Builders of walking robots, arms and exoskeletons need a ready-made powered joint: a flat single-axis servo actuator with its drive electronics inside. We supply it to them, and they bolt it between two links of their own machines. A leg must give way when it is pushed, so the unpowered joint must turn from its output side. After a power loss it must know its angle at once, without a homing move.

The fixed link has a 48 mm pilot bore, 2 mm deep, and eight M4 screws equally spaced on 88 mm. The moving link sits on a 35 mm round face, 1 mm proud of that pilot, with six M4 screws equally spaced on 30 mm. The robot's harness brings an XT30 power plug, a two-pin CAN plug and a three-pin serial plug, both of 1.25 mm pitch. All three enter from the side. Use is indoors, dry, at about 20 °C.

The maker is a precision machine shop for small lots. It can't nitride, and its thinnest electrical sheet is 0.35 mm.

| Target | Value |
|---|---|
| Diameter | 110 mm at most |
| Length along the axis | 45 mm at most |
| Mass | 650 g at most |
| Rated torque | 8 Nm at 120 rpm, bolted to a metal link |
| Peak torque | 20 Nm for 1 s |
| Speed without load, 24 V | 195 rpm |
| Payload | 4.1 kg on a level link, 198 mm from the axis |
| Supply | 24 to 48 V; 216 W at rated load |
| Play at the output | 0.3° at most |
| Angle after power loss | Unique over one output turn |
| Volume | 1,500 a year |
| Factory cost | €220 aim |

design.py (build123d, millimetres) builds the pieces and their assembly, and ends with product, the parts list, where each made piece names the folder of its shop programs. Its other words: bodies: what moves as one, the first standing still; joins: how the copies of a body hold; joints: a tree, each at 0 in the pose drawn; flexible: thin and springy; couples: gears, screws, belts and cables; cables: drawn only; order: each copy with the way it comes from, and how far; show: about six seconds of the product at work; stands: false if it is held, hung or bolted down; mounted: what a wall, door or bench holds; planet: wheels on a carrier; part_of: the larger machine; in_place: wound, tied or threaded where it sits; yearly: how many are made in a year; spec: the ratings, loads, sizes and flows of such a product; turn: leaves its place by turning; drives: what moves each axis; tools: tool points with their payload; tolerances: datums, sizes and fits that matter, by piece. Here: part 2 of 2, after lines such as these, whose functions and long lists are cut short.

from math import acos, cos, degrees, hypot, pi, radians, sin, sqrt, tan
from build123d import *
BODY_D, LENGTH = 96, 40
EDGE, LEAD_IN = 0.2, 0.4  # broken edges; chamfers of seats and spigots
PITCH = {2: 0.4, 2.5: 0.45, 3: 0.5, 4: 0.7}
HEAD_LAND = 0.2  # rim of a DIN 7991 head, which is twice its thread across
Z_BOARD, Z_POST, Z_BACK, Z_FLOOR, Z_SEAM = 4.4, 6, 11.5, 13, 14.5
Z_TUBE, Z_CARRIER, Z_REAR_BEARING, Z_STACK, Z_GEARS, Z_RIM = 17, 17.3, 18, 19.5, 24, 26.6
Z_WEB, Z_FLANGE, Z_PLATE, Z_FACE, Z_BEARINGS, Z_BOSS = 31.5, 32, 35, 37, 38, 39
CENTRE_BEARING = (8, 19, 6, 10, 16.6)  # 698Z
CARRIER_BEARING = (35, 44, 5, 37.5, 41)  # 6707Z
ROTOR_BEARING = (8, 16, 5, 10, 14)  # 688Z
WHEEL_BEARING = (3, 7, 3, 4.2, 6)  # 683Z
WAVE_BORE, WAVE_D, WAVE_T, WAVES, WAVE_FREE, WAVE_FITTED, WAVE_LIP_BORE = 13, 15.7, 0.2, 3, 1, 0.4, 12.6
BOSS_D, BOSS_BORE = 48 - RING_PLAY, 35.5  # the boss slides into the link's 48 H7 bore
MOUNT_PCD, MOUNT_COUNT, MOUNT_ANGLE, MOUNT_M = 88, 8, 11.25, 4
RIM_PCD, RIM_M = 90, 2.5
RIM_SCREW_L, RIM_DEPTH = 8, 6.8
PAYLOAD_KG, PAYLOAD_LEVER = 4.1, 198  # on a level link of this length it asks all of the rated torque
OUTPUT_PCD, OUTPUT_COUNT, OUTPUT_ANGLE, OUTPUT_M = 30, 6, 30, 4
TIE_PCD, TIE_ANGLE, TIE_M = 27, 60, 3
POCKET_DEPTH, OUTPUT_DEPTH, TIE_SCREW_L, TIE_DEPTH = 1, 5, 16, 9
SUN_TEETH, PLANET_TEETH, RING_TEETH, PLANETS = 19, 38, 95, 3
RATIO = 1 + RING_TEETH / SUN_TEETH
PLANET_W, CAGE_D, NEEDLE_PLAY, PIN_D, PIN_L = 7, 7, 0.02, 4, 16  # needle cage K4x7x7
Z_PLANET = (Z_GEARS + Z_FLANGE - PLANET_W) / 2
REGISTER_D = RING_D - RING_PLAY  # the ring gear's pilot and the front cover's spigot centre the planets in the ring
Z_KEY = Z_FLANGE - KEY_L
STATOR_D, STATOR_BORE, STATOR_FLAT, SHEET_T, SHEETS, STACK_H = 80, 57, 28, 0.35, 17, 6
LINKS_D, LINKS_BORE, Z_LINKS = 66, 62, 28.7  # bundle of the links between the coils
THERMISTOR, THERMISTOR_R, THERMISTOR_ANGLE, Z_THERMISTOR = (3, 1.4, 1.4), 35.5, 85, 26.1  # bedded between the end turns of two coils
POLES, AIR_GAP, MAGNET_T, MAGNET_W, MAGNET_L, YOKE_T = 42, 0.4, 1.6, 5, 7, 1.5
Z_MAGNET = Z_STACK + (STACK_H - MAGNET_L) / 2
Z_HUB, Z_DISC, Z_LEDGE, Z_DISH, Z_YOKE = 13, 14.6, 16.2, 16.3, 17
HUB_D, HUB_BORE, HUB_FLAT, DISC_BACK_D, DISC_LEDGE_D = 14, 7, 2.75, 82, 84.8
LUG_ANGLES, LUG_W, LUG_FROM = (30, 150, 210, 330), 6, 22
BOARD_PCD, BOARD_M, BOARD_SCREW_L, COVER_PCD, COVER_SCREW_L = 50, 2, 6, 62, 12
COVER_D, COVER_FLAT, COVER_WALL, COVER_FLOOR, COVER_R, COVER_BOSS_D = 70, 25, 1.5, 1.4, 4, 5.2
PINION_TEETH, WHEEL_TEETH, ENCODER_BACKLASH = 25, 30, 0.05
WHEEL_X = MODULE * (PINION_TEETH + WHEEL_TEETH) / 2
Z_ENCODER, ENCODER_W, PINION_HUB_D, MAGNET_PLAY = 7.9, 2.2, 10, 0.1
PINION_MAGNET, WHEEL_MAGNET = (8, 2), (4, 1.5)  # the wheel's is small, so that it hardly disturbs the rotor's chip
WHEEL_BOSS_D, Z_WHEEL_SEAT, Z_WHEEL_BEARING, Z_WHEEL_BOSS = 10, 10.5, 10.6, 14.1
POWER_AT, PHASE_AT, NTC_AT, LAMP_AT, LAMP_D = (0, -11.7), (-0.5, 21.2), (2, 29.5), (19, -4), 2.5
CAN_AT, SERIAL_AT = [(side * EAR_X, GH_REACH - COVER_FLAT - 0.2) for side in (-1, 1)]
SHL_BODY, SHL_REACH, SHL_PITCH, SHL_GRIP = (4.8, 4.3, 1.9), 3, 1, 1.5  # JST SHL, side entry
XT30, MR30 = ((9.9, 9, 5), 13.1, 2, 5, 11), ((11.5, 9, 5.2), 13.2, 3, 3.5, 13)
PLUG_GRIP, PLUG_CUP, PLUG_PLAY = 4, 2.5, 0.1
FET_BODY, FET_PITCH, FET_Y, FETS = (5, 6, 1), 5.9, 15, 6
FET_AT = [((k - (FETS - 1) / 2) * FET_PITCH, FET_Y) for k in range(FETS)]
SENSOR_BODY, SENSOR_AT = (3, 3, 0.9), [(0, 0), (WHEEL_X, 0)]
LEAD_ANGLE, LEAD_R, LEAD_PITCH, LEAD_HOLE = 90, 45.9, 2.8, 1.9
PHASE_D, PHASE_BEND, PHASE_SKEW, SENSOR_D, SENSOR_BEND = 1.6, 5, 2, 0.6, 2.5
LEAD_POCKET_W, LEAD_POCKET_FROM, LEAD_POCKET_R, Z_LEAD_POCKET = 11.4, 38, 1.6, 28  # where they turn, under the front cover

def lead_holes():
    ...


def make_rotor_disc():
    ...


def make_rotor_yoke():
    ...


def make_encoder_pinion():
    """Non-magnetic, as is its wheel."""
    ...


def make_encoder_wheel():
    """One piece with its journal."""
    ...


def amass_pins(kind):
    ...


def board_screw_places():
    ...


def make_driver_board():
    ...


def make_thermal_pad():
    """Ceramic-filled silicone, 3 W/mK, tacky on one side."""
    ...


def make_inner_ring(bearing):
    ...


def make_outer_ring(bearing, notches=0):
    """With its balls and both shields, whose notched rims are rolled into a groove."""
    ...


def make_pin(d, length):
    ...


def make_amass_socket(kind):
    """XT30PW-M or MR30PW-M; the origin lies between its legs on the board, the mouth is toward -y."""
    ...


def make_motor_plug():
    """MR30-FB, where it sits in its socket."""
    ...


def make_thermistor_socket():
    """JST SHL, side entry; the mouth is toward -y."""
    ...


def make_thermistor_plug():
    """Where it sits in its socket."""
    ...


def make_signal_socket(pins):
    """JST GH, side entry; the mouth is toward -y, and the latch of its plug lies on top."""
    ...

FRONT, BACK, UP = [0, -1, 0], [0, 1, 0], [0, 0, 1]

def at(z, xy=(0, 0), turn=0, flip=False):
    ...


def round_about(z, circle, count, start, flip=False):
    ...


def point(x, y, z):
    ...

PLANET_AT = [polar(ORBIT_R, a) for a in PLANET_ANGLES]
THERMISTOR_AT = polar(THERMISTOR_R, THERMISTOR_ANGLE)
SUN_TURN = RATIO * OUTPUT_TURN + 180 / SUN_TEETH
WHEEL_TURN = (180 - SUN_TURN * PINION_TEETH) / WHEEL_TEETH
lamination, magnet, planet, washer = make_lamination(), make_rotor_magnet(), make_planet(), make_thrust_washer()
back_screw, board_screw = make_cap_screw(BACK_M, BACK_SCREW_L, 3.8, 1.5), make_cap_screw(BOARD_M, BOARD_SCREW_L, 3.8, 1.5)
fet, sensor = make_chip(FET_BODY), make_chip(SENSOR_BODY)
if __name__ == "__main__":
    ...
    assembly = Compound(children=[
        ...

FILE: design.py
        at(0, turn=SUN_TURN) * make_rotor_disc(),  # Rotor disc-1
        at(Z_YOKE) * make_rotor_yoke(),  # Rotor yoke-1
        *[place * magnet for place in round_about(Z_MAGNET, 0, POLES, SUN_TURN)],  # Rotor magnet
        at(Z_ENCODER, turn=SUN_TURN) * make_encoder_pinion(),  # Encoder pinion-1
        at(Z_ENCODER) * make_pin(*PINION_MAGNET),  # Pinion magnet-1
        at(Z_ENCODER, (WHEEL_X, 0), WHEEL_TURN) * make_encoder_wheel(),  # Encoder wheel-1
        at(Z_ENCODER, (WHEEL_X, 0)) * make_pin(*WHEEL_MAGNET),  # Wheel magnet-1
        at(Z_WHEEL_BEARING, (WHEEL_X, 0)) * make_outer_ring(WHEEL_BEARING),  # Wheel bearing outer ring-1
        at(Z_WHEEL_BEARING, (WHEEL_X, 0)) * make_inner_ring(WHEEL_BEARING),  # Wheel bearing inner ring-1
        at(Z_BOARD) * make_driver_board(),  # Driver board-1
        *[at(Z_BOARD, xy, flip=True) * board_screw for xy in board_screw_places()],  # Board screw
        *[at(Z_POST, xy) * sensor for xy in SENSOR_AT],  # Encoder chip
        *[at(Z_BOARD, xy, flip=True) * fet for xy in FET_AT],  # Transistor
        at(Z_POST, POWER_AT) * make_amass_socket(XT30),  # Power socket-1
        at(Z_BOARD, CAN_AT, 180, True) * make_signal_socket(2),  # CAN socket-1
        at(Z_BOARD, SERIAL_AT, 180, True) * make_signal_socket(3),  # Serial socket-1
        at(Z_POST, PHASE_AT, 180) * make_amass_socket(MR30),  # Motor socket-1
        at(Z_POST, PHASE_AT, 180) * make_motor_plug(),  # Motor plug-1
        at(Z_BOARD, NTC_AT, flip=True) * make_thermistor_socket(),  # Thermistor socket-1
        at(Z_BOARD, NTC_AT, flip=True) * make_thermistor_plug(),  # Thermistor plug-1
        at(COVER_FLOOR, (0, FET_Y)) * make_thermal_pad(),  # Thermal pad-1
    ])


def copies(name, count, first=1):
    return [f"{name}-{k}" for k in range(first, first + count)]


def made(folder, material, finish):
    return {"folder": folder, "material": material, "finish": finish}


def countersunk(size, length, grams):
    thread = {"male": True, "d": size, "pitch": PITCH[size], "from": [0, 0, -HEAD_LAND - size / 2], "to": [0, 0, -length]}
    return {"bought": f"DIN 7991 M{size}x{length} countersunk socket screw 10.9, with locking patch", "material": "steel", "finish": "blackened steel", "grams": grams, "threads": [thread]}


def bearing_rings(name, number, bearing, grams, shield="steel"):
    unit = {"bought": "ball bearing {} {}x{}x{}".format(number, *bearing), "material": "bearing steel 100Cr6"}
    bore, outside, _, land, _ = bearing
    share = (land ** 2 - bore ** 2) / (outside ** 2 - bore ** 2)
    return {f"{name} outer ring": {**unit, "finish": shield, "grams": round((1 - share) * grams, 2)},
            f"{name} inner ring": {**unit, "finish": "steel", "grams": round(share * grams, 2)}}


def both_rings(name, k=1):
    return [f"{name} outer ring-{k}", f"{name} inner ring-{k}"]


def put(names, way, travel=45):
    return {"put": [names] if isinstance(names, str) else names, "from": way, "travel": travel}


def quarter(corner, before, after, radius):
    """Start, middle and end of a bend round a square corner, each with its direction."""
    centre = corner + (after - before) * radius
    turns = [(cos(radians(a)), sin(radians(a))) for a in (0, 45, 90)]
    return [(centre + (before * s - after * c) * radius, before * c + after * s) for c, s in turns]


def lead(start, hole, end, d, bend, finish):
    """Up from the stator, over into its hole, down inside the wall, and in to its plug behind the rear housing."""
    start, end, up = Vector(start), Vector(end), Vector(0, 0, 1)
    crest = max(start.Z, Z_LEAD_POCKET + EDGE) + bend
    first, second, third = Vector(start.X, start.Y, crest), Vector(*hole, crest), Vector(*hole, end.Z)
    across, inward = (second - first).normalized(), (end - third).normalized()
    way = [(start, up), *quarter(first, up, across, bend), *quarter(second, across, -up, bend), (Vector(*hole, Z_SEAM), -up),
           *quarter(third, -up, inward, bend), (end, inward)]
    way = [(p, u) for (p, u), (q, _) in zip(way, way[1:]) if (q - p).length > d / 2] + way[-1:]
    return {"d": d, "finish": finish, "through": [["housing", point(*p), [round(v, 3) for v in (u.X, -u.Z, u.Y)]] for p, u in way]}


def phase_lead(hole, pin, colour):
    x = hole[0] + PHASE_SKEW
    start = x, sqrt(((LINKS_D + LINKS_BORE) / 4) ** 2 - x ** 2), Z_LINKS - EDGE
    end = PHASE_AT[0] + pin[0], PHASE_AT[1] + MR30[1] + PLUG_GRIP + PLUG_CUP - EDGE, Z_POST + MR30[0][2] / 2
    return lead(start, hole, end, PHASE_D, PHASE_BEND, colour + " plastic")


def sensor_lead(side):
    (x, y), dx = lead_holes()[-1], side * 0.6 * SENSOR_D
    start = THERMISTOR_AT[0] + dx, THERMISTOR_AT[1], Z_THERMISTOR + THERMISTOR[2]
    end = NTC_AT[0] + side * SHL_PITCH / 2, NTC_AT[1] + SHL_REACH + SHL_GRIP, Z_BOARD - SHL_BODY[2] / 2
    return lead(start, (x + dx, y), end, SENSOR_D, SENSOR_BEND, "white plastic")


ALUMINIUM, BLACK, GEAR_STEEL = "aluminium 6061-T6", "#1f2023 anodised", "case-hardening steel 16MnCr5"
LAMINATIONS, MAGNETS = copies("Stator lamination", SHEETS), copies("Rotor magnet", POLES)
FRONT_PARTS = [*copies("Encoder chip", 2), "Power socket-1", "Motor socket-1"]
BACK_PARTS = [*copies("Transistor", FETS), "CAN socket-1", "Serial socket-1", "Thermistor socket-1"]
MOTOR_PLUGS = ["Motor plug-1", "Thermistor plug-1"]
EACH_PLANET = range(1, PLANETS + 1)

product = {
    "name": "Robot joint actuator",
    "yearly": 1500,
    "pieces": {
        "Stator housing": made("stator_housing", ALUMINIUM, BLACK),
        "Front cover": made("front_cover", ALUMINIUM, BLACK),
        "Rear housing": made("rear_housing", ALUMINIUM, BLACK),
        "Driver cover": made("driver_cover", ALUMINIUM, BLACK),
        "Output flange": made("output_flange", "aluminium 7075-T6", "aluminium"),
        "Counter carrier": made("counter_carrier", "aluminium 7075-T6", "aluminium"),
        "Sun shaft": made("sun_shaft", GEAR_STEEL, "steel"),
        "Planet": made("planet", GEAR_STEEL, "steel"),
        "Ring gear": made("ring_gear", "alloy steel 42CrMo4", "steel"),
        "Thrust washer": made("thrust_washer", "phosphor bronze", "bronze"),
        "Bearing shim": made("bearing_shim", "spring steel", "steel"),
        "Stator lamination": made("stator_lamination", "electrical steel M270-35A", "steel"),
        "Rotor disc": made("rotor_disc", "aluminium 7075-T6", "aluminium"),
        "Rotor yoke": made("rotor_yoke", "mild steel S235", "zinc steel"),
        "Encoder pinion": made("encoder_pinion", "stainless steel 303", "steel"),
        "Encoder wheel": made("encoder_wheel", "brass C360", "brass"),
        "Driver board": made("driver_board", "FR4", "green plastic"),
        "Thermal pad": made("thermal_pad", "silicone", "light blue plastic"),
        "Stator winding": {"bought": "enamelled copper winding wire 0.56 mm, class 180, 16.5 m", "material": "copper", "finish": "copper", "grams": 36},
        "Stator insulation": {"bought": "insulating epoxy resin powder, class 180, fused 0.2 mm thick", "material": "epoxy", "finish": "green plastic", "grams": 2.4},
        "Thermistor": {"bought": "NTC thermistor 10k B3950, glass bead, 250 C", "material": "glass", "finish": "black plastic", "grams": 0.02},
        "Rotor magnet": {"bought": "arc magnet NdFeB N45SH 7x5x1.6", "material": "NdFeB", "finish": "nickel", "grams": 0.42},
        "Pinion magnet": {"bought": "diametric disc magnet NdFeB N35SH 8x2", "material": "NdFeB", "finish": "nickel", "grams": 0.75},
        "Wheel magnet": {"bought": "diametric disc magnet NdFeB N35SH 4x1.5", "material": "NdFeB", "finish": "nickel", "grams": 0.14},
        **bearing_rings("Carrier bearing", "6707ZZ C3", CARRIER_BEARING, 15),
        **bearing_rings("Centre bearing", "698ZZ C3", CENTRE_BEARING, 7.2, "#b9b58c steel"),
        **bearing_rings("Rotor bearing", "688ZZ C3", ROTOR_BEARING, 3.8),
        **bearing_rings("Wheel bearing", "683ZZ", WHEEL_BEARING, 0.45),
        "Wave washer": {"bought": f"wave spring washer {WAVE_BORE}x{WAVE_D}x{WAVE_T}, free height {WAVE_FREE}", "material": "spring steel", "finish": "steel",
                        "grams": 0.1, "flexible": True},
        "Needle cage": {"bought": "needle roller cage bearing K4x7x7", "material": "bearing steel 100Cr6", "finish": "steel", "grams": 0.6},
        "Planet pin": {"bought": "ISO 8734 4x16 dowel pin, hardened 60 HRC and ground", "material": "bearing steel 100Cr6", "finish": "steel", "grams": 1.6},
        "Dowel": {"bought": "ISO2338 2x6"},
        "Rim screw": countersunk(RIM_M, RIM_SCREW_L, 0.37),
        "Cover screw": countersunk(RIM_M, COVER_SCREW_L, 0.44),
        "Flange screw": countersunk(TIE_M, TIE_SCREW_L, 0.95),
        # The M2 screws are set with liquid thread-locker, which no join names
        "Back screw": {"bought": "ISO4762 M2x5", "finish": "blackened steel"},
        "Board screw": {"bought": "ISO4762 M2x6", "finish": "blackened steel"},
        # Its filter is set to 370 Hz: at full acceleration of the payload the angle lags by 1 electrical degree
        "Encoder chip": {"bought": "MA732 magnetic angle encoder chip, 14 bit, 3.3 V", "material": "epoxy", "finish": "black plastic", "grams": 0.03},
        "Transistor": {"bought": "BSC040N10NS5 MOSFET 100 V 100 A", "material": "epoxy", "finish": "black plastic", "grams": 0.1},
        "Power socket": {"bought": "XT30PW-M power connector, 15 A, 30 A peak", "material": "PA6", "finish": "yellow plastic", "grams": 1.3},
        "CAN socket": {"bought": "JST GH SM02B-GHS-TB connector, 2 pins", "material": "PA6", "finish": "ivory plastic", "grams": 0.15},
        "Serial socket": {"bought": "JST GH SM03B-GHS-TB connector, 3 pins", "material": "PA6", "finish": "ivory plastic", "grams": 0.18},
        "Motor socket": {"bought": "MR30PW-M connector, 3 pins, 15 A, 30 A peak", "material": "PA6", "finish": "yellow plastic", "grams": 1.7},
        "Motor plug": {"bought": "MR30-FB connector plug, 3 pins, 15 A, 30 A peak", "material": "PA6", "finish": "yellow plastic", "grams": 1.2},
        "Thermistor socket": {"bought": "JST SHL SM02B-SHLS-TF connector, 2 pins", "material": "PA6", "finish": "ivory plastic", "grams": 0.05},
        "Thermistor plug": {"bought": "JST SHL SHLP-02V-S-B connector plug, 2 pins", "material": "PA6", "finish": "ivory plastic", "grams": 0.03},
    },
    "bodies": {
        "housing": ["Stator housing-1"],
        # Needles, balls and their cages roll at speeds of their own, and the washers float
        "carrier": ["Output flange-1", "Counter carrier-1", *copies("Flange screw", PLANETS), *copies("Planet pin", PLANETS),
                    *copies("Needle cage", PLANETS), *copies("Thrust washer", 2 * PLANETS), *copies("Carrier bearing inner ring", 2),
                    "Centre bearing outer ring-1", "Rotor bearing outer ring-1", "Wave washer-1", "Bearing shim-1"],
        **{f"planet {k}": [f"Planet-{k}"] for k in EACH_PLANET},
        "rotor": ["Sun shaft-1", "Centre bearing inner ring-1", "Rotor bearing inner ring-1", "Rotor disc-1", "Rotor yoke-1", *MAGNETS,
                  "Encoder pinion-1", "Pinion magnet-1"],
        "encoder wheel": ["Encoder wheel-1", "Wheel magnet-1", "Wheel bearing inner ring-1"],
    },
    "joins": [
        ["Ring gear-1", "Stator housing-1", "glue"],
        ["Dowel-1", "Stator housing-1", "press"],  # m6 in H7: the pin's few thousandths over size are not drawn
        ["Carrier bearing outer ring-1", "Front cover-1", "glue"],
        ["Carrier bearing outer ring-2", "Stator housing-1", "glue"],
        ["Carrier bearing inner ring-1", "Output flange-1", "glue"],
        ["Carrier bearing inner ring-2", "Counter carrier-1", "glue"],
        ["Centre bearing outer ring-1", "Output flange-1", "glue"],
        ["Centre bearing inner ring-1", "Sun shaft-1", "press"],
        ["Rotor bearing inner ring-1", "Sun shaft-1", "press"],
        ["Wheel bearing outer ring-1", "Rear housing-1", "glue"],
        ["Wheel bearing inner ring-1", "Encoder wheel-1", "glue"],
        *[[f"Planet pin-{k}", side, "press"] for k in EACH_PLANET for side in ("Counter carrier-1", "Output flange-1")],
        *[[sheet, "Stator housing-1", "glue"] for sheet in LAMINATIONS],
        *[[a, b, "glue"] for a, b in zip(LAMINATIONS, LAMINATIONS[1:])],
        *[["Stator insulation-1", sheet, "glue"] for sheet in (LAMINATIONS[0], LAMINATIONS[-1])],
        ["Stator winding-1", "Stator insulation-1", "glue"],  # varnished
        ["Thermistor-1", "Stator winding-1", "glue"],
        ["Rotor disc-1", "Sun shaft-1", "press"],  # wet with retaining compound, which fills the play at the two flats
        ["Rotor yoke-1", "Rotor disc-1", "glue"],
        *[[name, "Rotor yoke-1", "glue"] for name in MAGNETS],
        ["Encoder pinion-1", "Sun shaft-1", "glue"],
        ["Pinion magnet-1", "Encoder pinion-1", "glue"],
        ["Wheel magnet-1", "Encoder wheel-1", "glue"],
        *[[name, "Driver board-1", "solder"] for name in FRONT_PARTS + BACK_PARTS],
        # The contacts' springs, which grip, are not drawn
        ["Motor plug-1", "Motor socket-1", "press"],
        ["Thermistor plug-1", "Thermistor socket-1", "press"],
        # The pad sticks by its own tack
        ["Thermal pad-1", "Driver cover-1", "glue"],
    ],
    "joints": [
        {"name": "output", "type": "hinge", "on": "housing", "moves": "carrier", "at": point(0, 0, Z_BEARINGS), "axis": FRONT},
        *[{"name": f"planet {k}", "type": "hinge", "on": "carrier", "moves": f"planet {k}", "at": point(*xy, Z_PLANET + PLANET_W / 2), "axis": FRONT}
          for k, xy in zip(EACH_PLANET, PLANET_AT)],
        {"name": "rotor", "type": "hinge", "on": "carrier", "moves": "rotor", "at": point(0, 0, Z_GEARS), "axis": FRONT},
        {"name": "encoder wheel", "type": "hinge", "on": "housing", "moves": "encoder wheel", "at": point(WHEEL_X, 0, Z_FLOOR), "axis": FRONT},
    ],
    "couples": [
        *[{"follows": f"planet {k}", "drive": "output", "ratio": -RING_TEETH / PLANET_TEETH, "between": [f"Planet-{k}", "Ring gear-1"], "planet": True}
          for k in EACH_PLANET],
        {"follows": "rotor", "drive": "output", "ratio": RATIO - 1, "between": ["Sun shaft-1", "Planet-1"], "planet": True},
        {"follows": "encoder wheel", "drive": "output", "ratio": -RATIO * PINION_TEETH / WHEEL_TEETH, "between": ["Encoder wheel-1", "Encoder pinion-1"], "planet": True},
    ],
    # The speed is that without load at 24 V. Rated torque takes 8.6 A and heats the winding with 42 W cold, 64 W at 155 C. With 1 K/W to the case,
    # it lasts on a fixed link that sheds heat at 1.5 K/W or better; in free air 5 Nm lasts. The controller derates by the thermistor, and ends a peak after 1 s.
    "drives": [{"joint": "output", "by": ["Stator winding-1", "Rotor yoke-1"], "rated": 8, "peak": 20, "speed": 1170, "brake": False}],
    "tools": [{"on": "Output flange-1", "at": point(0, 0, LENGTH), "payload_kg": PAYLOAD_KG}],
    # Rails: VBUS, 24 to 48 V from the XT30 socket, fused in the robot's supply; 3.3 V, 0.15 A, from the step-down converter;
    #   the gate driver makes its own 11 V from VBUS. The surge diode clamps VBUS at 77 V; the gate driver bears 80 V, all else on it 100 V.
    #   The robot's supply takes the braking energy; where it can't, the controller shorts the motor's phases through the lower transistors at 52 V.
    # Motor: 9 A rated and 24 A peak from three half bridges of 100 V, 100 A transistors, each measured by a four-terminal shunt,
    #   through an MR30 plug and three stranded leads of 0.75 mm2 in PTFE.
    # Winding thermistor: an analogue input of the controller, through a JST SHL plug and the two thin leads.
    # Both encoders and the transistors' thermistor sit on the board; CAN and the serial port end at their sockets.
    #   The CAN terminator is switched on only in the last joint of a bus.
    # There is no brake, fan or stop input: an emergency stop cuts the supply outside.
    "cables": [
        *[phase_lead(*row) for row in zip(lead_holes(), amass_pins(MR30), ("red", "yellow", "blue"))],
        *[sensor_lead(side) for side in (-1, 1)],
    ],
    "order": [
        {"put": ["Stator housing-1"]},
        {"group": "stator", "steps": [
            {"put": LAMINATIONS[:1]},
            *[put(sheet, FRONT, 5) for sheet in LAMINATIONS[1:]],
            {"put": ["Stator insulation-1"], "in_place": "poured"},
            {"put": ["Stator winding-1"], "in_place": "wound"},
            put("Thermistor-1", FRONT, 10)]},
        # The leads come out through a window of the web, go back down their holes and get their plugs; they hang straight, outside the rotor's way
        put("@stator", BACK),
        put(both_rings("Carrier bearing", 2), FRONT),
        put("Ring gear-1", FRONT),  # turned on its pilot until the keys drop in
        # Each of the sun's bearings is pressed on by its inner ring, and its outer ring only slides
        {"group": "sun", "steps": [{"put": ["Sun shaft-1"]}, put(both_rings("Rotor bearing"), BACK)]},
        {"group": "carrier", "steps": [
            {"put": ["Counter carrier-1"]},
            put(copies("Planet pin", PLANETS), FRONT),
            put("Wave washer-1", FRONT),
            put("@sun", FRONT),
            put(copies("Thrust washer", PLANETS), FRONT),
            put(copies("Needle cage", PLANETS), FRONT),
            put(copies("Planet", PLANETS), FRONT),
            put(copies("Thrust washer", PLANETS, PLANETS + 1), FRONT),
            put(both_rings("Centre bearing"), FRONT),
            put("Output flange-1", FRONT),
            put(copies("Flange screw", PLANETS), FRONT)]},
        # Teeth and needles are greased before the carrier goes in
        put("@carrier", FRONT),
        {"group": "front", "steps": [{"put": ["Front cover-1"]}, put(both_rings("Carrier bearing"), BACK, 15)]},
        # The cover is tried on dry and the end play is gauged; then the shim is picked, and the cover goes on for good
        put("Bearing shim-1", FRONT),
        put("@front", FRONT),
        put(copies("Rim screw", MOUNT_COUNT), FRONT),
        {"group": "rotor", "steps": [{"put": ["Rotor disc-1"]}, put("Rotor yoke-1", FRONT, 15), put(MAGNETS, FRONT, 15)]},
        # The ram holds the rotor square by its windows, and the shaft's open front end is backed, so no force passes the balls
        put("@rotor", BACK),
        put("Dowel-1", BACK),
        put("Rear housing-1", BACK),
        put(copies("Back screw", MOUNT_COUNT), BACK),
        {"group": "pinion", "steps": [{"put": ["Encoder pinion-1"]}, put("Pinion magnet-1", BACK, 10)]},
        put("@pinion", BACK),
        put(both_rings("Wheel bearing"), BACK),
        {"group": "wheel", "steps": [{"put": ["Encoder wheel-1"]}, put("Wheel magnet-1", BACK, 10)]},
        put("@wheel", BACK),
        {"group": "board", "steps": [{"put": ["Driver board-1"]}, put(BACK_PARTS, BACK, 10), put(FRONT_PARTS, FRONT, 10), put(MOTOR_PLUGS, UP, 10)]},
        # The board takes both plugs while it stands upright on the straight leads, and is then folded down on its lugs
        {**put("@board", BACK), "turn": {"at": point(0, LEAD_R, Z_POST + MR30[0][2] / 2), "axis": [1, 0, 0], "angle": 90}},
        put(copies("Board screw", len(LUG_ANGLES)), BACK),
        {"group": "cover", "steps": [{"put": ["Driver cover-1"]}, put("Thermal pad-1", FRONT, 15)]},
        put("@cover", BACK),
        put(copies("Cover screw", len(LUG_ANGLES)), BACK),
    ],
    "show": [
        {"move": {"output": 90}, "seconds": 1.2},
        {"move": {"output": -90}, "seconds": 1.8},
        {"move": {"output": 360}, "seconds": 3, "steady": True},
    ],
    "tolerances": {
        "Rotor disc": {"features": [{"at": [HUB_BORE / 2, 0, Z_DISH], "size": "H7"}]},
        "Ring gear": {"features": [{"at": [REGISTER_D / 2, 0, (Z_KEY - Z_GEARS) / 2], "size": "h6"}]},
        "Front cover": {"features": [{"at": [REGISTER_D / 2, 0, (Z_FLANGE + Z_PLATE) / 2], "size": "h6"},
                                     {"at": [BOSS_D / 2, 0, (Z_FACE + Z_BOSS) / 2], "size": "h6"}]},
    },
    "stands": False,
    "mounted": ["Stator housing-1", "Front cover-1"],
    "part_of": "robot leg or arm",
    "spec": {
        "size": [BODY_D, LENGTH, BODY_D],
        "grams": 555,
        "volts": 24,
        "watts": 216,  # volts times rated current; the output gives 100 W
        "mates": [["Stator housing-1", f"PCD {MOUNT_PCD}"], ["Output flange-1", f"PCD {OUTPUT_PCD}"]],
        "loads": [{"joint": "output", "newton_metres": 20},
                  {"on": "Output flange-1", "newtons": round(9.81 * PAYLOAD_KG, 1), "way": [0, 0, -1], "at": point(PAYLOAD_LEVER, 0, LENGTH)}],
    },
}
